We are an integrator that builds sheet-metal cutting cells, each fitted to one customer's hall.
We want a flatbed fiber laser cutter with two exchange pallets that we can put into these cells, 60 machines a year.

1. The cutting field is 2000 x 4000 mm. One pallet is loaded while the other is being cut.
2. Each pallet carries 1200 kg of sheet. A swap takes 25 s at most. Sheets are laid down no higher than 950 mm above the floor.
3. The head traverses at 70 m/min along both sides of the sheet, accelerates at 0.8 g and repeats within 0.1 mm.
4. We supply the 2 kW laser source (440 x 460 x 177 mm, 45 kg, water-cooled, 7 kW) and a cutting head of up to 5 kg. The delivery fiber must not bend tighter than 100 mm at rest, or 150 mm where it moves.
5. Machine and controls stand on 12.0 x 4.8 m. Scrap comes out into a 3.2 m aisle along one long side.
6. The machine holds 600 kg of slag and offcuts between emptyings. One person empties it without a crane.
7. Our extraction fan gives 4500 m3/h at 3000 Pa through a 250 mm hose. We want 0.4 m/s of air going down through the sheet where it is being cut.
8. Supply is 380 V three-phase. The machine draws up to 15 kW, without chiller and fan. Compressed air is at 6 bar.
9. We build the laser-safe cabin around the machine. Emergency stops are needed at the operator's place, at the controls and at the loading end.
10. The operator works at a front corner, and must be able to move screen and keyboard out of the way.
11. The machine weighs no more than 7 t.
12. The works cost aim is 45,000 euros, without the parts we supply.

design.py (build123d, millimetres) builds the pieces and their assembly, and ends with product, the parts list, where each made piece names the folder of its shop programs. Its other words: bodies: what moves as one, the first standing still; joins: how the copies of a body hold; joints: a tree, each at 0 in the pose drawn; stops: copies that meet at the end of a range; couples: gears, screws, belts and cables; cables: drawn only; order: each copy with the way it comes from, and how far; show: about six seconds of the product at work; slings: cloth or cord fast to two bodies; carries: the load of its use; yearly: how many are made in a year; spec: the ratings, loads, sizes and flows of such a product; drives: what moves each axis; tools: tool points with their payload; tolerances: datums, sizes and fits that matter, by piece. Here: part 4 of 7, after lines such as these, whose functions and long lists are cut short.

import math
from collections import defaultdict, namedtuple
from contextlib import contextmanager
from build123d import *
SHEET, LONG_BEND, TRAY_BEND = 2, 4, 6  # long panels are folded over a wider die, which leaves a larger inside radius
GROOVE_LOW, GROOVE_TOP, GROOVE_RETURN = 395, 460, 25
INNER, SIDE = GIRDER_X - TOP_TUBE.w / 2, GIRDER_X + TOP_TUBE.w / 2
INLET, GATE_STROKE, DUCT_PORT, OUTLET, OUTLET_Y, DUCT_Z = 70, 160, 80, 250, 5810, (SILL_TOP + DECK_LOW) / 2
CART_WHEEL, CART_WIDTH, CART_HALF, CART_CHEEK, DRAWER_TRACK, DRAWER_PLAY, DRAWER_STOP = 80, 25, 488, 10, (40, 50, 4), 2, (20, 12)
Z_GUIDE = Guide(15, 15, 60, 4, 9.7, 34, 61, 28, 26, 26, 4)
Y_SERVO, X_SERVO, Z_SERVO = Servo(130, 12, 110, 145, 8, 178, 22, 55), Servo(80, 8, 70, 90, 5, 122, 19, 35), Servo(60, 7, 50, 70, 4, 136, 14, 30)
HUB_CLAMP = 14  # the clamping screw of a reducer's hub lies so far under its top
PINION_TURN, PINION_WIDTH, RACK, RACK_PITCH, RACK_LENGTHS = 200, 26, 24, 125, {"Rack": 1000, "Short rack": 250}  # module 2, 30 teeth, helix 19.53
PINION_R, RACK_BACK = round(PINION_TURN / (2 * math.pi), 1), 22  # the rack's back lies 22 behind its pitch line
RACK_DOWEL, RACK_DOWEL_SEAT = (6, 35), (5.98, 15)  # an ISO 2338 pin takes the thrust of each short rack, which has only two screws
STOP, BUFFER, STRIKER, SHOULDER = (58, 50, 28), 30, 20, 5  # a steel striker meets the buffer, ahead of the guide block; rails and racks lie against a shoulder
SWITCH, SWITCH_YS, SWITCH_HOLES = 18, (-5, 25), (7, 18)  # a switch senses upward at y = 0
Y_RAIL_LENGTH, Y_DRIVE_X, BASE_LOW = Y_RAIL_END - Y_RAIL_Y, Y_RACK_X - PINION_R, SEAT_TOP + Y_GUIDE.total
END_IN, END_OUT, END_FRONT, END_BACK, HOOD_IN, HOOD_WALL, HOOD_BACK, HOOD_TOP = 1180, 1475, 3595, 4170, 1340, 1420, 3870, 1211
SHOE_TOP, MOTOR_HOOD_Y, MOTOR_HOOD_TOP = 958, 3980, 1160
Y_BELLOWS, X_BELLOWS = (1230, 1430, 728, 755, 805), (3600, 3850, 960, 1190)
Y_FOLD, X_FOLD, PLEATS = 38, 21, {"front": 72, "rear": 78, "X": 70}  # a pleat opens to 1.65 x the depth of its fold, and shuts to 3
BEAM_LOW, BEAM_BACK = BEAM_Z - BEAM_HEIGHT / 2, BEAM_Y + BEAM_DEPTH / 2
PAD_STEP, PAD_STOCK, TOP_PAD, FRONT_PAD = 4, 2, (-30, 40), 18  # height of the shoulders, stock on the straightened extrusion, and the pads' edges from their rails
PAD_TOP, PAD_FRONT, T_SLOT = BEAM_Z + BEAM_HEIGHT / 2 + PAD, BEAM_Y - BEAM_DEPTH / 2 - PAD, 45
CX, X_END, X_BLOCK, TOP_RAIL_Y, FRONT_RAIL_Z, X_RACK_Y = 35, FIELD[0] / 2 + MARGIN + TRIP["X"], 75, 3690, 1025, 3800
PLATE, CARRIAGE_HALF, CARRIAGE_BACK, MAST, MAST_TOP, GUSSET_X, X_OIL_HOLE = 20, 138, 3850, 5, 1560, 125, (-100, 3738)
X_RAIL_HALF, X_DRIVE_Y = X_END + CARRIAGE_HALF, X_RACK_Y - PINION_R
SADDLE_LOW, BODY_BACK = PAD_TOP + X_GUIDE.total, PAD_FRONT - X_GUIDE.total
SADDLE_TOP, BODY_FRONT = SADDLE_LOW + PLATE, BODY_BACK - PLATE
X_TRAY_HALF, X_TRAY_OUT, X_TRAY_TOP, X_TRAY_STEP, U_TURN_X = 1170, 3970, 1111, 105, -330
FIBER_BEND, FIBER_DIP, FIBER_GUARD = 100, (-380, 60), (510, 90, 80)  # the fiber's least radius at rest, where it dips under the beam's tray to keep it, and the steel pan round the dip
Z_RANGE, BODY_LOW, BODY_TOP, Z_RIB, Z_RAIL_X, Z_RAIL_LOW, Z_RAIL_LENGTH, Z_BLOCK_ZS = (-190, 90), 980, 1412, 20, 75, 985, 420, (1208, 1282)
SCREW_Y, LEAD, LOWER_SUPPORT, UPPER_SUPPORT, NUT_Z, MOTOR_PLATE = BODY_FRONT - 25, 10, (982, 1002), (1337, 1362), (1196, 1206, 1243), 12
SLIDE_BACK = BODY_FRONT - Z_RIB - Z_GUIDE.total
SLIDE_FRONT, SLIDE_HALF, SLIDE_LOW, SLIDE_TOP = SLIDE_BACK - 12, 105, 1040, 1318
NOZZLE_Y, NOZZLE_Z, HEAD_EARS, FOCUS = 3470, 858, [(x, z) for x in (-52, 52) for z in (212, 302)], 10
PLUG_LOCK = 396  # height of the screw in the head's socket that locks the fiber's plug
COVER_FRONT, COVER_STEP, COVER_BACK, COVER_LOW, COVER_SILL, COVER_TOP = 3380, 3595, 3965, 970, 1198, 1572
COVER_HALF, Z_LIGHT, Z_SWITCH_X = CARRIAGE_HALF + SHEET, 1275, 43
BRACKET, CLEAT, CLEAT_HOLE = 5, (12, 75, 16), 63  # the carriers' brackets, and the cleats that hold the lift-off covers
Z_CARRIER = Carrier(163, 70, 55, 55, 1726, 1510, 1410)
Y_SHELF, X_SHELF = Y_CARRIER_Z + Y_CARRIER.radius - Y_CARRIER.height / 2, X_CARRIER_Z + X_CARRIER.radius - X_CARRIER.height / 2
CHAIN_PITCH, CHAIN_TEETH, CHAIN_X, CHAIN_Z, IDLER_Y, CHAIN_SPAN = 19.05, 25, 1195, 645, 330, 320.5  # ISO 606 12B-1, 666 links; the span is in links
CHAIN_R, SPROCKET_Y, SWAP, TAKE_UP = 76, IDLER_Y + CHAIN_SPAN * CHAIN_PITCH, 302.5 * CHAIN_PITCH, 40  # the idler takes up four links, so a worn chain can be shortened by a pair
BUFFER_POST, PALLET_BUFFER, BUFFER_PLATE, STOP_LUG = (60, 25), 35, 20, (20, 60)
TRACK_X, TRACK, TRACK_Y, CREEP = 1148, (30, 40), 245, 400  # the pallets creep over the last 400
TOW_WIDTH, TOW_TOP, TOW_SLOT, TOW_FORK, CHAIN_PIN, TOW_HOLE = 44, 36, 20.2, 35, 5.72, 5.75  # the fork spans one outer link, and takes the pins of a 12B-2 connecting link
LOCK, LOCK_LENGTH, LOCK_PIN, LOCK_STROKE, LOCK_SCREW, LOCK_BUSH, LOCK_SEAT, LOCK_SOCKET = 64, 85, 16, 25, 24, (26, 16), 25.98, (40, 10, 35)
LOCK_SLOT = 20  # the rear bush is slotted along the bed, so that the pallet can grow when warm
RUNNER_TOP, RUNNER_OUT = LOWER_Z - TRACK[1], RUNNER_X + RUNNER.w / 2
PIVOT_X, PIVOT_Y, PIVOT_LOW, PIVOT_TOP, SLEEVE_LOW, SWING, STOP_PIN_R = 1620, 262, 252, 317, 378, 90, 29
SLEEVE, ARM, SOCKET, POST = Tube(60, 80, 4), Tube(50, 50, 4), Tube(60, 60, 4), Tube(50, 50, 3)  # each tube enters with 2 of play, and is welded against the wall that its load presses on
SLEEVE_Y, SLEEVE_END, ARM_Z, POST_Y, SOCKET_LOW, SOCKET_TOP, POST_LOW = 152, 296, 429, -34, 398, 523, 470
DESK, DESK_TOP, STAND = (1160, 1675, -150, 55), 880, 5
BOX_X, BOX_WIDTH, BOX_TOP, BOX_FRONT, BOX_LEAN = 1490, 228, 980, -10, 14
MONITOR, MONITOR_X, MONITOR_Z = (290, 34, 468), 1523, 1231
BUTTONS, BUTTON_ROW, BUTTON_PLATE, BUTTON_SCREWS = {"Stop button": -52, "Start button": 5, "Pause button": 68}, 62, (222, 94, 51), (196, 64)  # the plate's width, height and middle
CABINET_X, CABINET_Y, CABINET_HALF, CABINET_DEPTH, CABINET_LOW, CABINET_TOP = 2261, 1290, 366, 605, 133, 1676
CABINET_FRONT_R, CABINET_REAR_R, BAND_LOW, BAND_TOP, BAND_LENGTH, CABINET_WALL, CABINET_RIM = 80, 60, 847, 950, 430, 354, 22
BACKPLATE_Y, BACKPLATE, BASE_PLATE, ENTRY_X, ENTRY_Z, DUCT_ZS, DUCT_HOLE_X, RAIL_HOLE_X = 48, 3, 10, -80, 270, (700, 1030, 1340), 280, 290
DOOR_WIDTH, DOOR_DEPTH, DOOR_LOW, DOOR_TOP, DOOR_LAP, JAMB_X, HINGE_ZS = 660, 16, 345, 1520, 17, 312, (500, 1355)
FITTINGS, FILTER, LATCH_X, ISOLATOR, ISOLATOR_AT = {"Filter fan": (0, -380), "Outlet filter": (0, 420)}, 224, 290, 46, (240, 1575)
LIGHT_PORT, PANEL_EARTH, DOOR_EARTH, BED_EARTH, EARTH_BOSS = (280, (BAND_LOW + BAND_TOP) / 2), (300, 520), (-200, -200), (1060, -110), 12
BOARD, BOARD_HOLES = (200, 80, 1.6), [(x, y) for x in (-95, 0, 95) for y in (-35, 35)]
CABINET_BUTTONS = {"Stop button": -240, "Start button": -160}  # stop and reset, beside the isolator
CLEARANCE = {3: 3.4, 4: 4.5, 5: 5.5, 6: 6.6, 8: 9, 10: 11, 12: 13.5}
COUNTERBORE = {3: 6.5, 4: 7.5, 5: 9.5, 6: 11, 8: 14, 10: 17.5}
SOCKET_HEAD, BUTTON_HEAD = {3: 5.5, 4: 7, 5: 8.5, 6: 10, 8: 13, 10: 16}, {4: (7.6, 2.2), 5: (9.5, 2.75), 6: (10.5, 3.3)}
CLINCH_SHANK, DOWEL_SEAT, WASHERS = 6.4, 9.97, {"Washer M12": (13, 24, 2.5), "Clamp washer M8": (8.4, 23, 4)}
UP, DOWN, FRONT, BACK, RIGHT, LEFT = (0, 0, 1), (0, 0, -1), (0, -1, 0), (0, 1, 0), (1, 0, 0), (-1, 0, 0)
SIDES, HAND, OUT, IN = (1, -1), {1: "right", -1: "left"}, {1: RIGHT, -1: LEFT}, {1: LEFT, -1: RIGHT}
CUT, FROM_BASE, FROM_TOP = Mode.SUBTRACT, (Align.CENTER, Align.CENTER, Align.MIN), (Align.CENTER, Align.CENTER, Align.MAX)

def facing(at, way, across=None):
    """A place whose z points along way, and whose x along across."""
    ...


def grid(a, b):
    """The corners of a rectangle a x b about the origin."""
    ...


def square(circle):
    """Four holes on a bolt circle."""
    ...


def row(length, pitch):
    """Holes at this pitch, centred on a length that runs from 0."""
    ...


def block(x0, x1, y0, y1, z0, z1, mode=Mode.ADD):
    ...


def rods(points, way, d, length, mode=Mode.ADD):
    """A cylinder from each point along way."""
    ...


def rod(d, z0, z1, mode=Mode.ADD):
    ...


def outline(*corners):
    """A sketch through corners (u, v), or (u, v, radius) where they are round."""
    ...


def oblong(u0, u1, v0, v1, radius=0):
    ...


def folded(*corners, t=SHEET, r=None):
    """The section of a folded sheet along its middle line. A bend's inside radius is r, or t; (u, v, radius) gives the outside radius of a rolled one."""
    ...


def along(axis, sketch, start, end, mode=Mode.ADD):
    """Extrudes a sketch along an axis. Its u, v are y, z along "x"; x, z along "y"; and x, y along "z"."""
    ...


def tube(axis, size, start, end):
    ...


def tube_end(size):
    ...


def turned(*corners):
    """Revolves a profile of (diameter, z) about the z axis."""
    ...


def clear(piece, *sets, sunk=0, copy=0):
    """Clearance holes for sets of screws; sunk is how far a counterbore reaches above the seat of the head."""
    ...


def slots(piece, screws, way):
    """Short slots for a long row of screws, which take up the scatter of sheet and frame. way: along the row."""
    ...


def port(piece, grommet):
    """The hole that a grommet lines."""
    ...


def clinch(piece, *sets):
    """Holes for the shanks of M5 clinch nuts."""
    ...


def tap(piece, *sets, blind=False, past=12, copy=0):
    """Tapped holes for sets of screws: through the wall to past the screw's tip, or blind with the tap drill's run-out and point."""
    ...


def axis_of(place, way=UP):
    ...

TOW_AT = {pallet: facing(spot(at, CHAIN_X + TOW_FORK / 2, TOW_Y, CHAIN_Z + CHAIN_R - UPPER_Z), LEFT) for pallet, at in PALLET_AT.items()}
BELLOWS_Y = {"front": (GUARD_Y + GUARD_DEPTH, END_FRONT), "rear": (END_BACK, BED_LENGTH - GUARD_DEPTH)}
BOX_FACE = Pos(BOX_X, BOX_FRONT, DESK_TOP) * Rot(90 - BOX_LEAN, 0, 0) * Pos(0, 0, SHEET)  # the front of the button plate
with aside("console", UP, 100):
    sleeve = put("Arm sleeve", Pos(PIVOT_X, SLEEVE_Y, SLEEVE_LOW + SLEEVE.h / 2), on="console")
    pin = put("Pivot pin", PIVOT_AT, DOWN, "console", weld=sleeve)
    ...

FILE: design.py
def make_beam_tray(piece):
    """The cables run along the lower tray, and turn up through the upper one's floor into the X carrier."""
    depth = X_TRAY_OUT - BEAM_BACK
    with BuildPart() as part:
        along("x", folded((1, -34), (1, -1), (depth - 1, -1), (depth - 1, 32), r=LONG_BEND), -X_TRAY_HALF, X_TRAY_HALF)
        slots(piece, "beam trays", RIGHT)
        if piece == "X carrier tray":
            port(piece, "Beam grommet")
            clinch(piece, "X carrier")
        else:
            port(piece, "Fiber grommet")
    return part.part


def make_fiber_guard():
    """A pan that keeps spatter and tipped parts off the fiber's dip."""
    length, width, depth = FIBER_GUARD
    with BuildPart() as part:
        for axis, half, run in (("y", length / 2, width / 2), ("x", width / 2, length / 2)):
            along(axis, folded((1 - half, 0), (1 - half, 1 - depth), (half - 1, 1 - depth), (half - 1, 0)), 6 - run, run - 6)
    return part.part


END_LOW, HOOD_SEAM = BASE_LOW + 2, SHOE_TOP + 80


def make_shoe_plate():
    with BuildPart() as part:
        along("x", outline((END_FRONT + SHEET, END_LOW), (END_BACK, END_LOW), (END_BACK, MOTOR_HOOD_TOP, 4), (MOTOR_HOOD_Y, MOTOR_HOOD_TOP, 4), (MOTOR_HOOD_Y, SHOE_TOP), (END_FRONT + SHEET, SHOE_TOP)), -SHEET / 2, SHEET / 2)
        clear("Shoe plate", "shoe", "cleats")
    return part.part


def make_end_cover_side(side):
    with BuildPart() as part:
        along("x", outline((END_FRONT + SHEET, END_LOW), (END_BACK, END_LOW), (END_BACK, MOTOR_HOOD_TOP, 4), (MOTOR_HOOD_Y, MOTOR_HOOD_TOP, 4), (MOTOR_HOOD_Y, SHOE_TOP), (HOOD_BACK, SHOE_TOP),
                           (HOOD_BACK, HOOD_TOP, 4), (END_FRONT + SHEET, HOOD_TOP)), -SHEET / 2, SHEET / 2)
        clear(f"End cover side {HAND[side]}", "end cover", "Y bracket", "cleats")
        if side > 0:
            port("End cover side right", "Gantry grommet")
    return part.part


def make_beam_hood():
    half = (END_OUT - SHEET - HOOD_IN) / 2
    with BuildPart() as part:
        along("x", folded((END_FRONT + SHEET, HOOD_TOP - 1), (HOOD_BACK - 1, HOOD_TOP - 1), (HOOD_BACK - 1, SHOE_TOP)), -half, half)
    return part.part


def make_cover_cleat():
    w, length, h = CLEAT
    with BuildPart() as part:
        block(-w / 2, w / 2, 0, length, -h / 2, h / 2)
        tap("Cover cleat", "cleats")
    return part.part


def make_motor_hood():
    half = (END_OUT - END_IN) / 2 - SHEET - 0.5
    with BuildPart() as part:
        along("x", folded((MOTOR_HOOD_Y + 1, HOOD_SEAM), (MOTOR_HOOD_Y + 1, MOTOR_HOOD_TOP - 1), (END_BACK - 1, MOTOR_HOOD_TOP - 1), (END_BACK - 1, END_LOW)), -half, half)
    return part.part


def make_hood_step():
    half = (END_OUT - END_IN) / 2 - SHEET
    with BuildPart() as part:
        along("x", folded((HOOD_BACK + 2, SHOE_TOP - 1), (MOTOR_HOOD_Y + 1, SHOE_TOP - 1), (MOTOR_HOOD_Y + 1, HOOD_SEAM)), -half, half)
        along("z", oblong(-95, 95, HOOD_BACK - 20, MOTOR_HOOD_Y - 10, 8), SHOE_TOP - SHEET, SHOE_TOP, CUT)  # the cables rise here to the beam's tray
    return part.part


def make_hood_wall():
    """Closes the hood round the beam, and takes the end frame of the X bellows, which fold up inside the hood."""
    low, front, top, back = BEAM_LOW + 2, PAD_FRONT - PAD_STEP - 3, PAD_TOP + PAD_STEP + 3, HOOD_BACK - SHEET
    with BuildPart() as part:
        along("x", outline((END_FRONT + SHEET, low), (front, low), (front, top, 3), (BEAM_BACK + 3, top, 3), (BEAM_BACK + 3, low), (back, low), (back, HOOD_TOP - SHEET, 3),
                           (END_FRONT + SHEET, HOOD_TOP - SHEET)), -SHEET / 2, SHEET / 2)
    return part.part


def make_end_cover_front():
    with BuildPart() as part:
        along("y", outline((0, END_LOW), (0, HOOD_TOP), (HOOD_IN - END_OUT, HOOD_TOP), (HOOD_IN - END_OUT, SHOE_TOP), (END_IN - END_OUT, SHOE_TOP), (END_IN - END_OUT, END_LOW)), -SHEET / 2, SHEET / 2)
    return part.part


# ======================================================================================================== carriage and Z unit
def make_saddle_plate():
    with BuildPart() as part:
        block(-CARRIAGE_HALF, CARRIAGE_HALF, BODY_BACK, CARRIAGE_BACK, SADDLE_LOW, SADDLE_TOP)
        rods([(0, X_DRIVE_Y, SADDLE_LOW)], UP, 72, PLATE, CUT)
        rods([(*X_OIL_HOLE, SADDLE_LOW)], UP, 8, PLATE, CUT)
        clear("Saddle plate", "X block", "X striker", sunk=9)
        tap("Saddle plate", "X plate", "gusset foot", "oil")
        tap("Saddle plate", "Z body", "mast", blind=True)
    return part.part


def make_z_body():
    """The Z rails sit on its two raised ribs."""
    with BuildPart() as part:
        block(-CARRIAGE_HALF, CARRIAGE_HALF, BODY_FRONT, BODY_BACK, BODY_LOW, BODY_TOP)
        for s in SIDES:
            block(s * Z_RAIL_X - 10, s * Z_RAIL_X + 10, BODY_FRONT - Z_RIB, BODY_FRONT, BODY_LOW, BODY_TOP)
        rods([(Z_SWITCH_X, BODY_FRONT, BODY_TOP - 27)], BACK, 8, PLATE, CUT)  # the switches' cable
        clear("Z body", "X block", "Z body", "gusset back", sunk=9)
        tap("Z body", "supports")
        tap("Z body", "Z rail", "Z switches", "Z motor plate", "Z cover", blind=True)
    return part.part


def make_gusset():
    with BuildPart() as part:
        along("x", outline((0, 0), (96, 0), (96, 16), (68, 16, 6), (22, 195, 6), (0, 195)), -6, 6)
        clear("Gusset", "gusset foot")
        tap("Gusset", "gusset back", blind=True)
    return part.part


def make_carriage_mast():
    """Holds the Z carrier's fixed end and the cover's sides."""
    x, y = CARRIAGE_HALF - MAST / 2, CARRIAGE_BACK + MAST / 2
    with BuildPart() as part:
        along("z", folded((-x, y + 30), (-x, y), (x, y), (x, y + 30), t=MAST), COVER_SILL + 6, X_SHELF - 8)
        along("y", oblong(16 - CARRIAGE_HALF, CARRIAGE_HALF - 16, SADDLE_LOW + 2, MAST_TOP, 6), CARRIAGE_BACK, CARRIAGE_BACK + MAST)
        along("y", oblong(-100, 100, 1300, 1490, 15), CARRIAGE_BACK, CARRIAGE_BACK + MAST, CUT)
        clear("Carriage mast", "mast", "X mesh")
        tap("Carriage mast", "Z carrier", "Z cover", past=0)
    return part.part


def make_z_motor_plate():
    with BuildPart() as part:
        along("z", oblong(-100, 100, -32, BODY_BACK - SCREW_Y, 6), -MOTOR_PLATE, 0)
        rod(Z_SERVO.pilot + 0.02, -MOTOR_PLATE, 0, CUT)
        clear("Z motor plate", "Z motor plate")
        tap("Z motor plate", "Z servo")
    return part.part


def make_nut_housing():
    """Its shoulder passes over the two Z switches."""
    shoulder = BODY_FRONT - SWITCH - 1.5 - SCREW_Y
    half = [(50, SLIDE_BACK - SCREW_Y), (50, shoulder), (25, shoulder, 10.5), (25, 21)]
    with BuildPart() as part:
        along("z", outline(*half, *[(-c[0], *c[1:]) for c in half[::-1]]), *NUT_Z[1:])
        rod(28.02, *NUT_Z[1:], CUT)
        tap("Nut housing", "ball nut", "nut housing", blind=True)
    return part.part


def make_z_slide():
    with BuildPart() as part:
        along("y", oblong(-SLIDE_HALF, SLIDE_HALF, SLIDE_LOW, SLIDE_TOP, 8), SLIDE_FRONT, SLIDE_BACK)
        clear("Z slide", "Z block", "nut housing", sunk=6)
        tap("Z slide", "head", "Z bracket")
    return part.part


def make_z_carrier_bracket():
    with BuildPart() as part:
        along("y", oblong(-Z_CARRIER.width / 2, Z_CARRIER.width / 2, SLIDE_TOP - 62, Z_CARRIER.moving + 45, 6), SLIDE_FRONT - BRACKET, SLIDE_FRONT)
        clear("Z carrier bracket", "Z bracket")
        tap("Z carrier bracket", "Z carrier")
    return part.part


def make_z_cover():
    with BuildPart() as part:
        along("x", folded((COVER_FRONT + 1, COVER_LOW), (COVER_FRONT + 1, COVER_TOP - 1), (COVER_BACK - 1, COVER_TOP - 1), (COVER_BACK - 1, COVER_SILL)), 0.5 - CARRIAGE_HALF, CARRIAGE_HALF - 0.5)
        along("z", oblong(-42, 42, NOZZLE_Y - 6, CARRIAGE_BACK + 8, 6), COVER_TOP - SHEET, COVER_TOP, CUT)  # the Z carrier stands out through this slot
        rods([(-115, COVER_FRONT, Z_LIGHT)], BACK, 6, SHEET, CUT)  # the light's cable
    return part.part


def make_z_cover_side(side):
    with BuildPart() as part:
        along("x", outline((COVER_FRONT, COVER_LOW), (COVER_STEP, COVER_LOW, 10), (COVER_STEP, COVER_SILL), (COVER_BACK, COVER_SILL), (COVER_BACK, COVER_TOP, 4), (COVER_FRONT, COVER_TOP, 4)),
              side * CARRIAGE_HALF, side * COVER_HALF)
        clear(f"Z cover side {HAND[side]}", "Z cover", "cleats")
        if side > 0:
            port("Z cover side right", "Carriage grommet")
    return part.part


def make_z_cover_trim():
    with BuildPart() as part:
        along("x", oblong(0, 50, COVER_LOW + 22, COVER_TOP - 12, 3), -1, 1)
    return part.part


# ======================================================================================================== console
def make_console_wall_plate():
    with BuildPart() as part:
        along("x", oblong(-52, 38, -80, 65, 6), 0, 12)
        clear("Console wall plate", "console")
    return part.part


def make_pivot_bracket():
    with BuildPart() as part:
        with BuildSketch(Plane.XY.offset(PIVOT_LOW)):
            Rectangle(PIVOT_X - SIDE - SHEET - 12, 60, align=(Align.MAX, Align.CENTER))
            Circle(30)
            Circle(18, mode=CUT)
        extrude(amount=PIVOT_TOP - PIVOT_LOW)
        rod(52, PIVOT_LOW, PIVOT_LOW + 19, CUT)  # for the nut and its spring
        with BuildSketch(Plane.XY.offset(PIVOT_TOP)):
            SlotArc(Edge.make_circle(STOP_PIN_R, start_angle=180 - SWING / 2, end_angle=180 + SWING / 2), 10.2)  # limits the swing
        extrude(amount=-8, mode=CUT)
    return part.part


def make_pivot_bush():
    low, top = PIVOT_LOW + 21, PIVOT_TOP + 3
    with BuildPart() as part:
        turned((30, low), (35, low), (36.05, low + 1.5), (36.05, PIVOT_TOP), (46, PIVOT_TOP), (46, top), (31, top), (30, top - 0.5))
    return part.part


def make_pivot_pin():
    """Hollow, for the console's cable; M25 x 1.5 below."""
    low, neck, collar, top = PIVOT_LOW + 1, PIVOT_LOW + 19.5, PIVOT_TOP + 3, SLEEVE_LOW + SLEEVE.wall
    groove = (collar + SLEEVE_LOW) / 2
    with BuildPart() as part:
        turned((12, low), (23, low), (25, low + 1), (25, neck - 2.5), (22.5, neck - 2.5), (22.5, neck), (28.9, neck), (29.92, neck + 1), (29.92, collar), (70, collar), (72, collar + 1), (72, groove - 1.5), (68, groove - 1.5),
               (68, groove + 1.5), (72, groove + 1.5), (72, SLEEVE_LOW - 1), (70, SLEEVE_LOW), (30, SLEEVE_LOW), (30, top), (12, top))
        rods([(*STOP_PIN, collar)], UP, DOWEL_SEAT, 18, CUT)
        with Locations((*STOP_PIN, collar + 18)):
            Cone(DOWEL_SEAT / 2, 0, 3, align=FROM_BASE, mode=CUT)
    return part.part


def make_friction_washer():
    with BuildPart() as part:
        turned((25.5, 0), (50, 0), (50, 2), (25.5, 2))
    return part.part


def make_arm_sleeve():
    with BuildPart() as part:
        tube("y", SLEEVE, 0, SLEEVE_END - SLEEVE_Y)
        rods([(0, PIVOT_Y - SLEEVE_Y, 0)], DOWN, 30, SLEEVE.h, CUT)
    return part.part


def make_tube_plug(size):
    """A bought plug, whose ribs grip the tube's bore."""
    w, h = size.w / 2 - size.wall, size.h / 2 - size.wall
    with BuildPart() as part:
        along("z", tube_end(size), 0, 3)
        along("z", oblong(-w - 0.02, w + 0.02, -h - 0.02, h + 0.02, size.wall), -10, 0)
        along("z", oblong(3 - w, w - 3, 3 - h, h - 3, 2), -10, 0, CUT)
    return part.part


def make_arm_tube():
    with BuildPart() as part:
        tube("y", ARM, 0, 200)
    return part.part


def make_post_socket():
    with BuildPart() as part:
        tube("z", SOCKET, 0, SOCKET_TOP - SOCKET_LOW)
        port("Post socket", "Socket grommet")
    return part.part


def make_console_post():
    with BuildPart() as part:
        tube("z", POST, 0, DESK_TOP - 3 - POST_LOW)
        port("Console post", "Post grommet")
    return part.part


def make_keyboard_tray():
    with BuildPart() as part:
        along("z", oblong(*DESK, 18), DESK_TOP - 3, DESK_TOP)
    return part.part


def make_desk_bearer():
    with BuildPart() as part:
        block(-380, 0, -5, 5, -20, 0)  # under the keyboard tray
    return part.part


def make_monitor_stand():
    x0, x1 = BOX_X - BOX_WIDTH / 2, BOX_X + BOX_WIDTH / 2
    with BuildPart() as part:
        along("y", outline((x0, DESK_TOP - 3), (x1, DESK_TOP - 3), (x1, MONITOR_Z + 70, 10), (MONITOR_X - 70, MONITOR_Z + 70, 10), (x0, MONITOR_Z - 150, 10)), DESK[3], DESK[3] + STAND)
        along("y", oblong(x0 + 20, x1 - 14, DESK_TOP + 20, BOX_TOP - 14, 8), DESK[3], DESK[3] + STAND, CUT)  # the buttons are wired through this window
        clear("Monitor stand", "monitor")
        tap("Monitor stand", "hub")
    return part.part


def box_face_y(z, depth=0):
    return BOX_FRONT + (z - DESK_TOP) * math.tan(math.radians(BOX_LEAN)) + depth / math.cos(math.radians(BOX_LEAN))


def make_button_box():
    with BuildPart() as part:
        along("x", folded((box_face_y(DESK_TOP + 0.25, 1), DESK_TOP + 0.25), (box_face_y(BOX_TOP - 1, 1), BOX_TOP - 1), (DESK[3], BOX_TOP - 1)), SHEET - BOX_WIDTH / 2, BOX_WIDTH / 2 - SHEET)
        window = oblong(BUTTONS["Stop button"] - 20, BUTTONS["Pause button"] + 19, BUTTON_ROW - 22, BUTTON_ROW + 22, 10)
        extrude(Pos(-BOX_X, 0, 0) * BOX_FACE * window, 3 * SHEET, dir=axis_of(BOX_FACE, DOWN), mode=CUT)
        clinch("Button box", "button plate")
    return part.part


def make_button_plate():
    w, h, middle = BUTTON_PLATE
    with BuildPart() as part:
        along("z", oblong(-w / 2, w / 2, middle - h / 2, middle + h / 2, 3), -SHEET, 0)
        rods([(x, BUTTON_ROW, 0) for x in BUTTONS.values()], DOWN, 22.5, SHEET, CUT)  # IEC 60947-5-1, 22.5
        clear("Button plate", "button plate")
    return part.part


def make_button_box_side():
    with BuildPart() as part:
        along("x", outline((BOX_FRONT, DESK_TOP), (DESK[3], DESK_TOP), (DESK[3], BOX_TOP), (box_face_y(BOX_TOP), BOX_TOP, 4)), -SHEET / 2, SHEET / 2)
    return part.part


# ======================================================================================================== cabinet
ENTRY_WINDOW, DOOR_HALVES = (500, 80), (DOOR_WIDTH / 2, (DOOR_TOP - DOOR_LOW) / 2 + DOOR_LAP)

def make_cabinet_shell(level):
    groove, edge, opening, way = (BAND_TOP, CABINET_TOP, DOOR_TOP, 1) if level == "upper" else (BAND_LOW, CABINET_LOW, DOOR_LOW, -1)
    with BuildPart() as part:
        along("x", folded((GROOVE_RETURN, groove + way), (1, groove + way), (1, edge - way, CABINET_FRONT_R), (CABINET_DEPTH - 1, edge - way, CABINET_REAR_R), (CABINET_DEPTH - 1, opening)),
              SHEET - CABINET_HALF, CABINET_HALF - SHEET)
        if level == "lower":
            along("y", oblong(-ENTRY_WINDOW[0] / 2, ENTRY_WINDOW[0] / 2, ENTRY_Z - ENTRY_WINDOW[1] / 2, ENTRY_Z + ENTRY_WINDOW[1] / 2), CABINET_DEPTH - SHEET, CABINET_DEPTH, CUT)
            clear("Cabinet lower shell", "castors", "tie")
        else:
            x, z = ISOLATOR_AT
            along("y", oblong(x - ISOLATOR / 2, x + ISOLATOR / 2, z - ISOLATOR / 2, z + ISOLATOR / 2), CABINET_DEPTH - SHEET, CABINET_DEPTH, CUT)
            rods([(x, CABINET_DEPTH, z) for x in CABINET_BUTTONS.values()], FRONT, 22.5, SHEET, CUT)  # IEC 60947-5-1, 22.5
    return part.part


def make_cabinet_wall():
    front, back, low, top, slit = SHEET, CABINET_DEPTH - SHEET, CABINET_LOW + SHEET, CABINET_TOP - SHEET, GROOVE_RETURN + 2
    with BuildPart() as part:
        along("x", outline((front, top, CABINET_FRONT_R), (back, top, CABINET_REAR_R), (back, low, CABINET_REAR_R), (front, low, CABINET_FRONT_R), (front, BAND_LOW - 5), (slit, BAND_LOW - 5), (slit, BAND_LOW + 2),
                           (8, BAND_LOW + 2), (8, BAND_TOP - 2), (slit, BAND_TOP - 2), (slit, BAND_TOP + 5), (front, BAND_TOP + 5)), -SHEET / 2, SHEET / 2)
        clear("Cabinet wall", "band")
    return part.part


def make_cabinet_rim():
    """The light frame round the dark wall: narrow in front, wide behind, with a finger on each side of the band."""
    window, rim = 400, CABINET_RIM
    half = lambda groove, edge, way: [(BAND_LENGTH + 1, groove), (window, groove), (window, edge - way * 24, 50), (rim, edge - way * 24, 56), (rim, groove + way * rim, 6), (140, groove + way * rim, 10),
                                      (140, groove, 10), (0, groove), (0, edge, CABINET_FRONT_R), (CABINET_DEPTH, edge, CABINET_REAR_R)]
    with BuildPart() as part:
        along("x", outline(*half(BAND_TOP, CABINET_TOP, 1), *half(BAND_LOW, CABINET_LOW, -1)[::-1]), -SHEET / 2, SHEET / 2)
    return part.part


def make_cabinet_band():
    with BuildPart() as part:
        block(0, 15, 0, BAND_LENGTH, -50, 50)
        tap("Cabinet band", "band", blind=True)
    return part.part


def make_cabinet_groove_strip():
    with BuildPart() as part:
        block(-CABINET_WALL, CABINET_WALL, 6, 8, BAND_LOW + 1, BAND_TOP - 1)
        rods([(LIGHT_PORT[0], 6, LIGHT_PORT[1])], BACK, 8, SHEET, CUT)
    return part.part


def make_cabinet_base():
    """Carries the castors and the source."""
    with BuildPart() as part:
        along("z", oblong(SHEET - CABINET_WALL, CABINET_WALL - SHEET, CABINET_FRONT_R, CABINET_DEPTH - CABINET_REAR_R, 6), 0, BASE_PLATE)
        tap("Cabinet base", "castors", "source", "tie")
    return part.part


def make_backplate():
    x, y = CABINET_WALL - SHEET - BACKPLATE / 2, BACKPLATE_Y - BACKPLATE / 2
    with BuildPart() as part:
        along("z", folded((-x, y + 38), (-x, y), (x, y), (x, y + 38), t=BACKPLATE), 470, DOOR_TOP + 50)
        port("Backplate", "Backplate grommet")
        clinch("Backplate", "backplate")
        tap("Backplate", "board")
    return part.part


def make_earth_boss():
    with BuildPart() as part:
        block(-10, 10, -10, 10, 0, EARTH_BOSS)
        tap("Earth boss", "earth")
    return part.part


def make_door_jamb(hinged=False):
    half = (DOOR_TOP - DOOR_LOW) / 2 - 0.5
    with BuildPart() as part:
        block(JAMB_X, CABINET_HALF - SHEET, -SHEET, 0, -half, half)
        if hinged:
            clinch("Hinge jamb", "hinges")
    return part.part


def make_cabinet_door():
    """A pan whose rim closes on the jambs."""
    w, h = DOOR_HALVES
    with BuildPart() as part:
        for axis, half, length in (("y", w, h), ("x", h, w)):
            along(axis, folded((1 - half, -DOOR_DEPTH), (1 - half, -1), (half - 1, -1), (half - 1, -DOOR_DEPTH)), 6 - length, length - 6)
        with BuildSketch():
            with Locations(*FITTINGS.values()):
                Rectangle(FILTER, FILTER)
            with Locations((LATCH_X, 0)):
                Circle(11.25)
        extrude(amount=-SHEET, mode=CUT)
    return part.part


def make_interface_board():
    with BuildPart() as part:
        with BuildSketch():
            Rectangle(*BOARD[:2])
            with Locations(*BOARD_HOLES):
                Circle(1.6, mode=CUT)
        extrude(amount=BOARD[2])
    return part.part


# ======================================================================================================== bought: guides and drives
def rail_section(guide, play=0):
    w, h, waist = guide.width / 2 + play, guide.height + play, 0.12 * guide.width
    half = [(w, 0), (w, 0.25 * guide.height), (w - waist, 0.38 * guide.height), (w - waist, 0.55 * guide.height), (w, 0.68 * guide.height), (w, h)]
    return outline(*half, *[(-x, z) for x, z in half[::-1]])


def make_rail(guide, length):
    with BuildPart() as part:
        along("y", rail_section(guide), 0, length)
        holes = row(length, guide.pitch)
        rods([(0, y, 0) for y in holes], UP, CLEARANCE[guide.screw], guide.height, CUT)
        rods([(0, y, guide.seat) for y in holes], UP, COUNTERBORE[guide.screw], guide.height, CUT)
    return part.part


def block_depth(guide):
    return 6 if guide is Z_GUIDE else 16


def make_guide_block(guide):
    w, low, half, waist = guide.block_width / 2, 0.22 * guide.height, guide.block_length / 2, min(guide.block_width / 2, guide.width + 1)
    with BuildPart() as part:
        block(-waist, waist, -half, half, low, guide.total - 1)
        block(-w, w, -0.38 * guide.block_length, 0.38 * guide.block_length, guide.total - block_depth(guide), guide.total)
        along("y", rail_section(guide, 0.03), -half, half, CUT)
        rods([(x, y, guide.total) for x, y in grid(guide.across, guide.along)], DOWN, guide.block_screw, block_depth(guide), CUT)
    return part.part


def make_rack(length, pinned=False):
    """Drawn to its pitch line."""
    with BuildPart() as part:
        block(0, RACK_BACK, 0, length, 0, RACK)
        holes = row(length, RACK_PITCH)
        rods([(RACK_BACK - 9, y, 0) for y in holes], UP, CLEARANCE[6], RACK, CUT)
        rods([(RACK_BACK - 9, y, RACK - 6.5) for y in holes], UP, COUNTERBORE[6], RACK, CUT)
        if pinned:
            rods([(RACK_BACK - 9, length / 2, 0)], UP, RACK_DOWEL[0], RACK, CUT)
    return part.part


def key_seat(shaft, width, z0, z1, mode=Mode.ADD, play=0):
    """A DIN 6885 parallel key on the +x side of a shaft."""
    block(shaft / 2 - width / 2, shaft / 2 + 0.3 * width + play, -width / 2, width / 2, z0, z1, mode)


def make_key(shaft, width, z0, z1):
    with BuildPart() as part:
        key_seat(shaft, width, z0, z1)
    return part.part


def make_pinion(reducer):
    """Drawn to its pitch circle. It is shrunk on over its key, and the shrink fit holds it against the helix's thrust."""
    with BuildPart() as part:
        rod(2 * PINION_R - 0.1, 0, PINION_WIDTH)
        rod(reducer.shaft + 18, PINION_WIDTH, PINION_WIDTH + 8)
        rod(reducer.shaft - 0.04, 0, PINION_WIDTH + 8, CUT)
        key_seat(reducer.shaft, reducer.key, 0, PINION_WIDTH + 8, CUT, 0.2)
    return part.part


def make_reducer(reducer, servo):
    top, adapter = reducer.length, max(reducer.flange, servo.flange)
    with BuildPart() as part:
        along("z", oblong(-reducer.flange / 2, reducer.flange / 2, -reducer.flange / 2, reducer.flange / 2, 8), 0, 14)
        rod(reducer.pilot, -10, 0)
        rod(reducer.flange - 8, 14, top - 20)
        along("z", oblong(-adapter / 2, adapter / 2, -adapter / 2, adapter / 2, 8), top - 20, top)
        rod(reducer.shaft + 0.1, -10, 20, CUT)
        rod(reducer.pilot - 20, 20, top / 2, CUT)
        rod(servo.shaft + 22.1, top / 2, top, CUT)
        rod(servo.pilot + 0.02, top - 5, top, CUT)
        rods([(servo.shaft / 2 + 5, 0, top - HUB_CLAMP)], BACK, 10, adapter, CUT)  # the key reaches the hub's screw through this
        rods([(x, y, 0) for x, y in square(reducer.circle)], UP, reducer.screw, 16, CUT)
        rods([(x, y, top) for x, y in square(servo.circle)], DOWN, servo.screw, 18, CUT)
    return part.part


def make_reducer_output(reducer):
    """Planet carrier and output shaft."""
    with BuildPart() as part:
        rod(reducer.shaft, -reducer.stub, 20.05)
        rod(reducer.pilot - 21, 20.05, reducer.length / 2 - 0.05)
        rod(13, 25, reducer.length / 2, CUT)
        key_seat(reducer.shaft, reducer.key, reducer.lift + 2 - reducer.stub, reducer.lift + 30 - reducer.stub, CUT, 1)
    return part.part


def clamp_slit(x, z, d, seat):
    """Slits a hub on its +x side, for a screw whose head bears at y = seat."""
    way, into = (BACK, FRONT) if seat > 0 else (FRONT, BACK)
    block(0, 3 * x, -0.75, 0.75, z - 7, z + 7, CUT)
    rods([(x, 0, z)], into, d, 3 * x, CUT)
    rods([(x, 0, z)], way, CLEARANCE[d], 3 * x, CUT)
    rods([(x, seat, z)], way, COUNTERBORE[d], 3 * x, CUT)


def make_reducer_input(reducer, servo):
    """Sun gear and clamping hub."""
    with BuildPart() as part:
        rod(12, 26, reducer.length / 2 + 0.05)
        rod(servo.shaft + 22, reducer.length / 2 + 0.05, reducer.length - 7)
        rod(servo.shaft, reducer.length - servo.stub - 2, reducer.length, CUT)
        clamp_slit(servo.shaft / 2 + 5, reducer.length - HUB_CLAMP, 4, 5)
    return part.part


def servo_plugs(servo):
    """Where the power and the encoder cable go in."""
    return [(servo.flange / 2 + 18, 0, 55 - servo.length), (servo.flange / 2 + 18, 0, 18 - servo.length)]


def make_servo(servo):
    half, corner = servo.flange / 2, (servo.circle - SOCKET_HEAD[servo.screw]) / 2 - 1.5
    with BuildPart() as part:
        along("z", oblong(-half, half, -half, half, 5), -servo.plate, 0)
        rod(servo.pilot, 0, 3)
        with BuildSketch():
            Rectangle(servo.flange, servo.flange)
            Rectangle(2 * corner, 2 * corner, rotation=45, mode=Mode.INTERSECT)
        extrude(amount=-servo.length)
        rods(servo_plugs(servo), LEFT, 0.12 * servo.flange + 10, 20)
        rod(servo.shaft + 0.1, 10 - servo.length, 3, CUT)
        rod(0.55 * servo.flange, 45 - servo.length, -20, CUT)
        rods([(x, y, 0) for x, y in square(servo.circle)], DOWN, CLEARANCE[servo.screw], servo.plate, CUT)
    return part.part


def make_servo_rotor(servo):
    with BuildPart() as part:
        rod(servo.shaft, 12 - servo.length, servo.stub)
        rod(0.55 * servo.flange - 1, 45.05 - servo.length, -20.05)
    return part.part


def make_ball_screw():
    with BuildPart() as part:
        rod(10, LOWER_SUPPORT[0] + 2, UPPER_SUPPORT[1] + 30)
        rod(16, LOWER_SUPPORT[1], UPPER_SUPPORT[0])
        rod(12, UPPER_SUPPORT[0], UPPER_SUPPORT[1] + 12)
    return part.part


def make_ball_nut():
    with BuildPart() as part:
        with BuildSketch(Plane.XY.offset(NUT_Z[0])):
            Circle(25)
            Rectangle(60, 40, mode=Mode.INTERSECT)
        extrude(amount=NUT_Z[1] - NUT_Z[0])
        rod(28, NUT_Z[1], NUT_Z[2])
        rod(16.1, NUT_Z[0], NUT_Z[2], CUT)
        clear("Ball nut", "ball nut", sunk=6)
    return part.part


SUPPORTS = {"Lower": (LOWER_SUPPORT, 18, 10, 0), "Upper": (UPPER_SUPPORT, 22, 12, 10)}  # span, inner ring, its bore, locknut


def make_support(end):
    span, ring = SUPPORTS[end][:2]
    with BuildPart() as part:
        block(-30, 30, -18, BODY_FRONT - SCREW_Y, *span)
        rod(ring + 0.1, *span, CUT)
        rod(ring + 4.1, span[0] + 4.95, span[1] - 4.95, CUT)
        clear(f"{end} support", "supports", sunk=12)
    return part.part


def make_support_ring(end):
    """The inner rings of a support's bearings, with the upper one's locknut."""
    span, ring, bore, locknut = SUPPORTS[end]
    with BuildPart() as part:
        rod(ring, span[0] + 2 * (not locknut), span[1] + locknut)
        rod(ring + 4, span[0] + 5, span[1] - 5)
        rod(bore, span[0], span[1] + locknut, CUT)
    return part.part


def make_ring(bore, outside, height):
    with BuildPart() as part:
        turned((bore, 0), (outside, 0), (outside, height), (bore, height))
    return part.part


def make_circlip():
    with BuildPart() as part:
        with BuildSketch():
            with Locations((0, -0.6)):
                Circle(11.6)
            with Locations((-3.2, 11.2), (3.2, 11.2)):
                Circle(2.3)
                Circle(1, mode=CUT)
            Circle(9.5, mode=CUT)
            Rectangle(1.6, 15, align=(Align.CENTER, Align.MIN), mode=CUT)
        extrude(amount=1.2)
    return part.part


def make_coupling():
    with BuildPart() as part:
        turned((10, 0), (30, 0), (30, 12), (24, 12), (24, 22), (30, 22), (30, 34), (Z_SERVO.shaft, 34), (Z_SERVO.shaft, 17), (10, 17))
        for z in (6, 28):
            clamp_slit(10.5, z, 3, -4)
    return part.part


def make_stop_block():
    with BuildPart() as part:
        block(-STOP[0] / 2, STOP[0] / 2, 0, STOP[1], 0, STOP[2])
        clear("Stop block", "Y stops", sunk=10)
    return part.part


def make_axis_buffer():
    with BuildPart() as part:
        block(-STOP[0] / 2, STOP[0] / 2, 0, BUFFER, 2, STOP[2])
    return part.part


def make_limit_switch():
    with BuildPart() as part:
        block(-SWITCH / 2, SWITCH / 2, *SWITCH_YS, 0, SWITCH)
        clear("Limit switch", "pallet switches", sunk=5)
    return part.part


def make_t_slot_nut():
    with BuildPart() as part:
        block(-9, 9, -9, 9, 0, 7)
        block(-9, 9, -5.85, 5.85, -7, 0)
        rod(10, -7, 7, CUT)
    return part.part


def make_gearmotor():
    worm = (-90, -90)
    with BuildPart() as part:
        along("z", oblong(-95, 95, -80, 80, 10), -12, 0)
        along("z", oblong(-68, 68, -145, 80, 20), -152, -12)
        for x, d, length in ((-68, 140, 62), (-130, 170, 300), (-430, 180, 90)):
            rods([(x, *worm)], LEFT, d, length)
        block(-300, -190, -20, 45, -140, -40)  # terminal box
        rod(35.1, -110, 0, CUT)
        rod(110, -100, -50, CUT)
        clear("Gearmotor", "gearmotor")
    return part.part


def make_gearmotor_shaft():
    end = RUNNER_OUT + 12 - CHAIN_X
    with BuildPart() as part:
        rod(35, -108, end + 7)
        rod(109, -99.95, -50.05)
        key_seat(35, 10, end - 31, end + 4, CUT, 1)
    return part.part


def make_sprocket(driven):
    with BuildPart() as part:
        with BuildSketch():
            Circle(CHAIN_R + 5)
            with PolarLocations(CHAIN_R, CHAIN_TEETH, start_angle=-90):
                Circle(6.2, mode=CUT)
                Polygon((-1, -6), (8, -9.5), (8, 9.5), (-1, 6), align=None, mode=CUT)
        extrude(amount=5.5, both=True)
        if driven:
            rod(60, -33, 0)
            rod(34.96, -33, 6, CUT)
            key_seat(35, 10, -33, 6, CUT, 0.2)
        else:
            rod(56, -7, 7)
            rod(32.1, -7, 7, CUT)
            rod(36.1, -3.05, 3.05, CUT)
    return part.part


def make_idler_bearing():
    with BuildPart() as part:
        turned((20, -7), (32, -7), (32, -3), (36, -3), (36, 3), (32, 3), (32, 7), (20, 7))
    return part.part


def make_roller_chain():
    """Its plates are drawn as two bands, without the ends of the pins."""
    span, turn = CHAIN_SPAN * CHAIN_PITCH, 2 * math.pi / CHAIN_TEETH
    rollers = [((k + shift) * CHAIN_PITCH, z) for k in range(math.ceil(CHAIN_SPAN)) for shift, z in ((0, CHAIN_R), (0.5, -CHAIN_R))]
    rollers += [(y - s * CHAIN_R * math.sin(k * turn), s * CHAIN_R * math.cos(k * turn)) for y, s in ((0, 1), (span, -1)) for k in range(1, CHAIN_TEETH // 2 + 1)]
    with BuildPart() as part:
        with BuildSketch(Plane.YZ.offset(5.85), Plane.YZ.offset(-9.85)):
            with Locations((span / 2, 0)):
                SlotCenterToCenter(span, 2 * CHAIN_R + 16)
                SlotCenterToCenter(span, 2 * CHAIN_R - 16, mode=CUT)
        extrude(amount=4)
        with Locations(*[facing((0, y, z), RIGHT) for y, z in rollers]):
            Cylinder(6, 11.7)
        rods([(-10, at.position.Y - IDLER_Y + v * CHAIN_PITCH / 2, at.position.Z - CHAIN_Z) for at in TOW_AT.values() for v in SIDES], RIGHT, CHAIN_PIN + 0.05, 20, CUT)
    return part.part


def make_tow_link():
    """A plate with two hardened pins, each with a groove for the clip."""
    with BuildPart() as part:
        with BuildSketch():
            SlotCenterToCenter(CHAIN_PITCH, 14)
        extrude(amount=-1.9)
        for d, start, length in ((CHAIN_PIN, 0, TOW_FORK), (4.8, TOW_FORK, 1.4), (CHAIN_PIN, TOW_FORK + 1.4, 2)):
            rods([(v * CHAIN_PITCH / 2, 0, start) for v in SIDES], UP, d, length)
    return part.part


def make_tow_link_clip():
    with BuildPart() as part:
        with BuildSketch():
            SlotCenterToCenter(CHAIN_PITCH, 11)
            SlotCenterToCenter(CHAIN_PITCH, 4.8, mode=CUT)
            Rectangle(20, 1, align=(Align.MIN, Align.CENTER), mode=CUT)
        extrude(amount=1.2)
    return part.part


LOCK_PORTS = (-LOCK_LENGTH + 8, -LOCK_LENGTH + 36)


def make_lock_cylinder():
    """A long nose guides the pin, so that the piston bears no side load."""
    with BuildPart() as part:
        along("z", oblong(-LOCK / 2, LOCK / 2, -LOCK / 2, LOCK / 2, 2), -LOCK_LENGTH, 0)
        rod(50, 5 - LOCK_LENGTH, 15 - LOCK_LENGTH + LOCK_STROKE, CUT)
        rod(LOCK_PIN + 0.03, 5 - LOCK_LENGTH, 0, CUT)
        rods([(LOCK / 2, v * LOCK_SCREW, -TRACK[1] / 2) for v in SIDES], LEFT, 8, 19, CUT)
    return part.part


def make_lock_pin():
    """Its taper finds a bush that lies 4 aside."""
    tip = LOCK_SOCKET[1] - 4
    with BuildPart() as part:
        turned((0, 5 - LOCK_LENGTH), (49.9, 5 - LOCK_LENGTH), (49.9, 15 - LOCK_LENGTH), (LOCK_PIN, 15 - LOCK_LENGTH), (LOCK_PIN, tip - 14), (LOCK_PIN - 8, tip), (0, tip))
    return part.part


def make_lock_bush():
    d, length = LOCK_BUSH
    with BuildPart() as part:
        turned((LOCK_PIN + 3, 0), (d + 0.01, 0), (d + 0.01, length - 1), (d - 1, length), (LOCK_PIN + 0.03, length), (LOCK_PIN + 0.03, 1.5))
    return part.part


def make_slotted_lock_bush():
    """Holds the pallet across the bed only. It is pressed in on a flat mandrel, which keeps its slot along the pallet's side."""
    d, length = LOCK_BUSH
    with BuildPart() as part:
        turned((0, 0), (d + 0.01, 0), (d + 0.01, length - 1), (d - 1, length), (0, length))
        with BuildSketch():
            SlotOverall(LOCK_SLOT, LOCK_PIN + 0.03, rotation=90)
        extrude(amount=length, mode=CUT)
        chamfer(part.faces().sort_by(Axis.Z)[0].inner_wires()[0].edges(), 1.5)
    return part.part


def make_drawer_wheel_stud():
    """Stud and inner rings; its head has a hexagon socket."""
    end = CART_WIDTH + 2
    with BuildPart() as part:
        turned((0, -CART_CHEEK), (12, -CART_CHEEK), (12, 0), (24, 0), (24, 7), (28, 7), (28, end - 5), (24, end - 5), (24, end), (0, end))
    return part.part


def make_drawer_wheel():
    end = CART_WIDTH + 2
    with BuildPart() as part:
        turned((24.1, 2), (CART_WHEEL, 2, 3), (CART_WHEEL, end, 3), (24.1, end), (24.1, end - 4.95), (28.1, end - 4.95), (28.1, 6.95), (24.1, 6.95))
    return part.part


def make_pallet_buffer():
    with BuildPart() as part:
        turned((0, -10), (8, -10), (8, 0), (50, 0), (50, PALLET_BUFFER, 4), (0, PALLET_BUFFER))
    return part.part


def make_levelling_foot():
    with BuildPart() as part:
        turned((0, 0), (156, 0, 3), (156, 20, 8), (50, 32), (24, 32), (24, 128), (0, 128))
    return part.part


AIR_PORTS = (8, GATE_STROKE + 40)


def make_gate_cylinder():
    with BuildPart() as part:
        rods([(0, -14, 0)], BACK, 22, 14)
        rods([(0, 0, 0)], BACK, 28, GATE_STROKE + 50)
        rods([(0, y, 0) for y in AIR_PORTS], DOWN, 10, 20)
        rods([(0, 10, 0)], BACK, 20, GATE_STROKE + 20, CUT)
        rods([(0, -14, 0)], BACK, 8.1, 24, CUT)
    return part.part


def make_gate_cylinder_rod():
    with BuildPart() as part:
        rods([(0, -GATE_STROKE - 43, 0)], BACK, 8, GATE_STROKE + 53)
        rods([(0, 10, 0)], BACK, 19.9, 20)
    return part.part


# ======================================================================================================== bought: cutting head, about the nozzle's tip
HEAD_PORTS = {"fiber": (0, 0, 545), "gas": (-52, 8, 190), "water in": (-52, -22, 345), "water out": (52, -22, 345), "head": (24, 36, 382), "height": (55, 8, 200),
              "plug in": (30, 0, 462), "plug out": (-30, 0, 456)}


def make_cutting_head():
    back = SLIDE_FRONT - NOZZLE_Y
    with BuildPart() as part:
        along("z", oblong(-40, 40, -45, back - 10, 4), 215, 370)
        along("z", oblong(-38, 38, -42, 42, 4), 105, 215)
        block(-40, 40, back - 10, back, 190, 370)
        with BuildSketch(Plane.XZ.offset(-back)):
            with Locations(*[(x - math.copysign(6, x), z) for x, z in HEAD_EARS]):
                RectangleRounded(32, 24, 8)
        extrude(amount=10)
        turned((0, 370), (50, 370), (50, 405), (44, 405), (44, 425), (0, 425))  # QBH socket
        for name in ("gas", "water in", "water out"):
            x, y, z = HEAD_PORTS[name]
            rods([(x, y, z)], DOWN, 14, 24)
            rods([(x, y, z - 17)], IN[1 if x > 0 else -1], 10, 16)
        rods([HEAD_PORTS["head"]], DOWN, 14, 12)
        rod(28, 105, 425, CUT)  # the beam's way
        rod(36.2, 410, 414.2, CUT)
        block(-18.1, 18.1, -2.2, 2.2, 410, 425, CUT)  # bayonet
        rods([(0, 0, PLUG_LOCK)], FRONT, 4, 25, CUT)
        rod(46.1, 162, 162 + 24 + 2 * FOCUS, CUT)
        block(-24, 24, -42, 24, 120, 138, CUT)
        clear("Cutting head", "head")
    return part.part


def make_focus_lens_carrier():
    with BuildPart() as part:
        turned((0, 180 + FOCUS - 6), (30, 180 + FOCUS - 6), (30, 162 + FOCUS), (46, 162 + FOCUS), (46, 186 + FOCUS), (30, 186 + FOCUS), (30, 180 + FOCUS), (0, 180 + FOCUS))
    return part.part


def make_window_drawer():
    with BuildPart() as part:
        block(-24, 24, -42, 24, 120, 138)
        block(-36, 36, -47, -42, 117, 141)
        rods([(s * 28, -47, 129) for s in SIDES], FRONT, 10, 6)
        rod(30, 120, 126.5, CUT)
        rod(30, 131.5, 138, CUT)  # leaves the window, 30 x 5
    return part.part


def make_sensor_body():
    with BuildPart() as part:
        turned((10, 28), (36, 28), (36, 22), (44, 22), (44, 38), (40, 38), (62, 70), (62, 105), (28, 105))
    return part.part


def make_ceramic_ring():
    with BuildPart() as part:
        turned((8, 15), (28, 15), (32, 20), (32, 28), (8, 28))
    return part.part


def make_nozzle():
    with BuildPart() as part:
        turned((1.5, 0), (5, 0), (28, 10), (28, 15), (8, 15))
    return part.part


def make_height_amplifier():
    x, y, z = HEAD_PORTS["height"]
    with BuildPart() as part:
        block(38, 68, y - 20, y + 20, z - 62, z - 14)
        rods([(x, y, z)], DOWN, 12, 14)
    return part.part


def make_fiber_plug():
    with BuildPart() as part:
        turned((0, 385), (28, 385), (28, 425), (32, 425), (32, 490), (20, 500), (14, 545), (0, 545))
        rods([(0, -17.8, 412.15)], BACK, 4, 35.6)
        for name, way in (("plug in", -1), ("plug out", 1)):  # two elbows for its cooling water
            x, y, z = HEAD_PORTS[name]
            rods([(x, y, z)], (0, 0, way), 11, 22)
            rods([(x, y, z + 15 * way)], IN[1 if x > 0 else -1], 8, 16)
    return part.part


# ======================================================================================================== bought: bellows, cable carriers, lights
def make_bellows(axis, start, end, pleats, crest, valley):
    """Pleats between two end frames. crest and valley are the open outlines of the folds, and the cloth lies inside them."""
    def cloth(line):
        return line + [(u + (v_u - c_u) / 20, w + (v_w - c_w) / 20) for (u, w), (c_u, c_w), (v_u, v_w) in zip(line, crest, valley)][::-1]

    plane = {"x": lambda at: Plane.YZ.offset(at), "y": lambda at: Plane.XZ.offset(-at)}[axis]
    folds = [outline(*cloth(crest)), outline(*cloth(valley))]
    with BuildPart() as part:
        loft([plane(start + 3 + (end - start - 6) * k / (2 * pleats)) * folds[k % 2].face() for k in range(2 * pleats + 1)], ruled=True)
        for at in (start, end - 3):
            along(axis, outline(*crest, *valley[::-1]), at, at + 3)
    return part.part


def make_y_bellows(name):
    """Closed on both sides of rail and rack; the stiffeners in its folds ride on the rail."""
    inner, outer, inner_low, outer_low, top = Y_BELLOWS
    half = (BELLOWS_Y[name][1] - BELLOWS_Y[name][0]) / 2
    return make_bellows("y", -half, half, PLEATS[name], *[[(inner + f, inner_low), (inner + f, top - f), (outer - f, top - f), (outer - f, outer_low)] for f in (0, Y_FOLD)])


def make_x_bellows(side):
    front, back, low, top = X_BELLOWS
    return make_bellows("x", *sorted((CX + side * CARRIAGE_HALF, side * HOOD_WALL)), PLEATS["X"], *[[(front + f, low), (front + f, top - f), (back - f, top - f), (back - f, top - 35)] for f in (0, X_FOLD)])


def make_carrier(axis, size):
    """Side bands with a hinge boss and two cross bars at each link. x runs toward the bend, and y from the fixed run to the moving one."""
    r, w, h, fixed, moving = size.radius, size.width / 2, size.height / 2, size.fixed - size.bend, size.moving - size.bend
    round_links = round(math.pi * r / size.pitch)
    links = [Pos(-size.pitch * (k + 0.5), v * r) for v, end in ((-1, fixed), (1, moving)) for k in range(int((-end - 45) // size.pitch))]
    links += [Rot(0, 0, 180 * (k + 0.5) / round_links) * Pos(0, -r) for k in range(round_links)]
    with BuildPart() as part:
        band = outline((fixed, -r - h), (r + h, -r - h, r + h), (r + h, r + h, r + h), (moving, r + h), (moving, r - h), (r - h, r - h, r - h), (r - h, h - r, r - h), (fixed, h - r))
        for s in SIDES:
            along("z", band, s * (w - 1), s * (w - 4))
        with Locations(*links):
            with Locations(*[(0, 0, s * (w - 1)) for s in SIDES]):
                Cylinder(0.4 * size.height, 2)
            with Locations((0, 2.5 - h)):
                Box(0.7 * size.pitch, 2, 2 * w - 6)
            with Locations((0, h - 3.5)):
                Box(0.68 * size.pitch, 2, 2 * w - 6)
        for u, v in ((fixed, -r), (moving, r)):
            block(u, u + 40, v - h, v - h + 4, 3 - w, w - 3)
        clear(f"Cable carrier chain {axis}", f"{axis} carrier")
    return part.part


def make_light_strip(half, height, thick):
    with BuildPart() as part:
        along("x", outline((0, -height / 2), (0, height / 2), (-thick, height / 2, thick - 1), (-thick, -height / 2, thick - 1)), -half, half)
    return part.part


# ======================================================================================================== bought: console and cabinet
def make_button(cap, height):
    with BuildPart() as part:
        turned((0, -34), (22, -34), (22, 0), (29, 0), (29, 4), *([(20, 4), (20, 10), (cap, 10)] if cap > 29 else [(cap, 4)]), (cap, height, 0.3 * (height - 4)), (0, height))
    return part.part


def make_monitor():
    w, depth, h = MONITOR
    with BuildPart() as part:
        along("y", oblong(-w / 2, w / 2, -h / 2, h / 2, 4), -depth, 12 - depth)
        along("y", oblong(-w / 2 + 25, w / 2 - 25, -h / 2 + 25, h / 2 - 25, 20), 12 - depth, 0)
        block(12 - w / 2, w / 2 - 12, -depth, 2 - depth, 28 - h / 2, h / 2 - 28, CUT)
        rods([(x, 0, z) for x, z in grid(100, 100)], FRONT, 4, 9, CUT)
    return part.part


def make_monitor_screen():
    w, depth, h = MONITOR
    with BuildPart() as part:
        block(13.5 - w / 2, w / 2 - 13.5, 1 - depth, 2 - depth, 29.5 - h / 2, h / 2 - 29.5)
    return part.part


def make_keyboard():
    with BuildPart() as part:
        along("z", oblong(-192, 192, -67, 67, 8), 0, 12)
        with BuildSketch(Plane.XY.offset(12)):
            with Locations((0, 9.5)):
                with GridLocations(19, 19, 19, 5):
                    Rectangle(15, 15)
            with Locations((-38, -47.5)):
                Rectangle(110, 15)
            with Locations(*[(19 * k, -47.5) for k in (-9, -8, -7, -6, 2, 3, 4, 5, 6, 7, 8, 9)]):
                Rectangle(15, 15)
        extrude(amount=6)
    return part.part


def make_mouse():
    with BuildPart() as part:
        for z, y, a, b in ((0, 0, 30, 54), (10, 0, 32, 56), (22, -3, 27, 46), (31, -8, 16, 27), (34, -10, 5, 9)):
            with BuildSketch(Plane.XY.offset(z)):
                with Locations((0, y)):
                    Ellipse(a, b)
        loft()
    return part.part


CASTOR_WHEEL, CASTOR_TRAIL = 80, -32


def make_castor_fork():
    with BuildPart() as part:
        along("z", oblong(-50, 50, -30, 30, 6), CABINET_LOW - 4, CABINET_LOW)
        rod(54, 104, CABINET_LOW - 4)
        along("x", outline((-26, 106), (26, 106), (26, 62, 10), (CASTOR_TRAIL + 6, 26, 8), (CASTOR_TRAIL - 16, 34, 8)), -18, 18)
        block(-15, 15, -80, 80, 0, 98, CUT)
        rods([(-21, CASTOR_TRAIL, CASTOR_WHEEL / 2)], RIGHT, 10, 42)
        clear("Castor fork", "castors")
    return part.part


def make_castor_wheel():
    with BuildPart() as part:
        with Locations(facing((0, CASTOR_TRAIL, CASTOR_WHEEL / 2), RIGHT, DOWN)):
            Cylinder(CASTOR_WHEEL / 2, 28)
        fillet(part.edges().filter_by(GeomType.CIRCLE), 6)
        rods([(-14, CASTOR_TRAIL, CASTOR_WHEEL / 2)], RIGHT, 10, 28, CUT)
    return part.part


def make_castor_lock():
    with BuildPart() as part:
        along("x", outline((14, 74), (40, 48), (74, 40, 4), (74, 28, 4), (34, 34), (14, 56)), -15, 15)
    return part.part
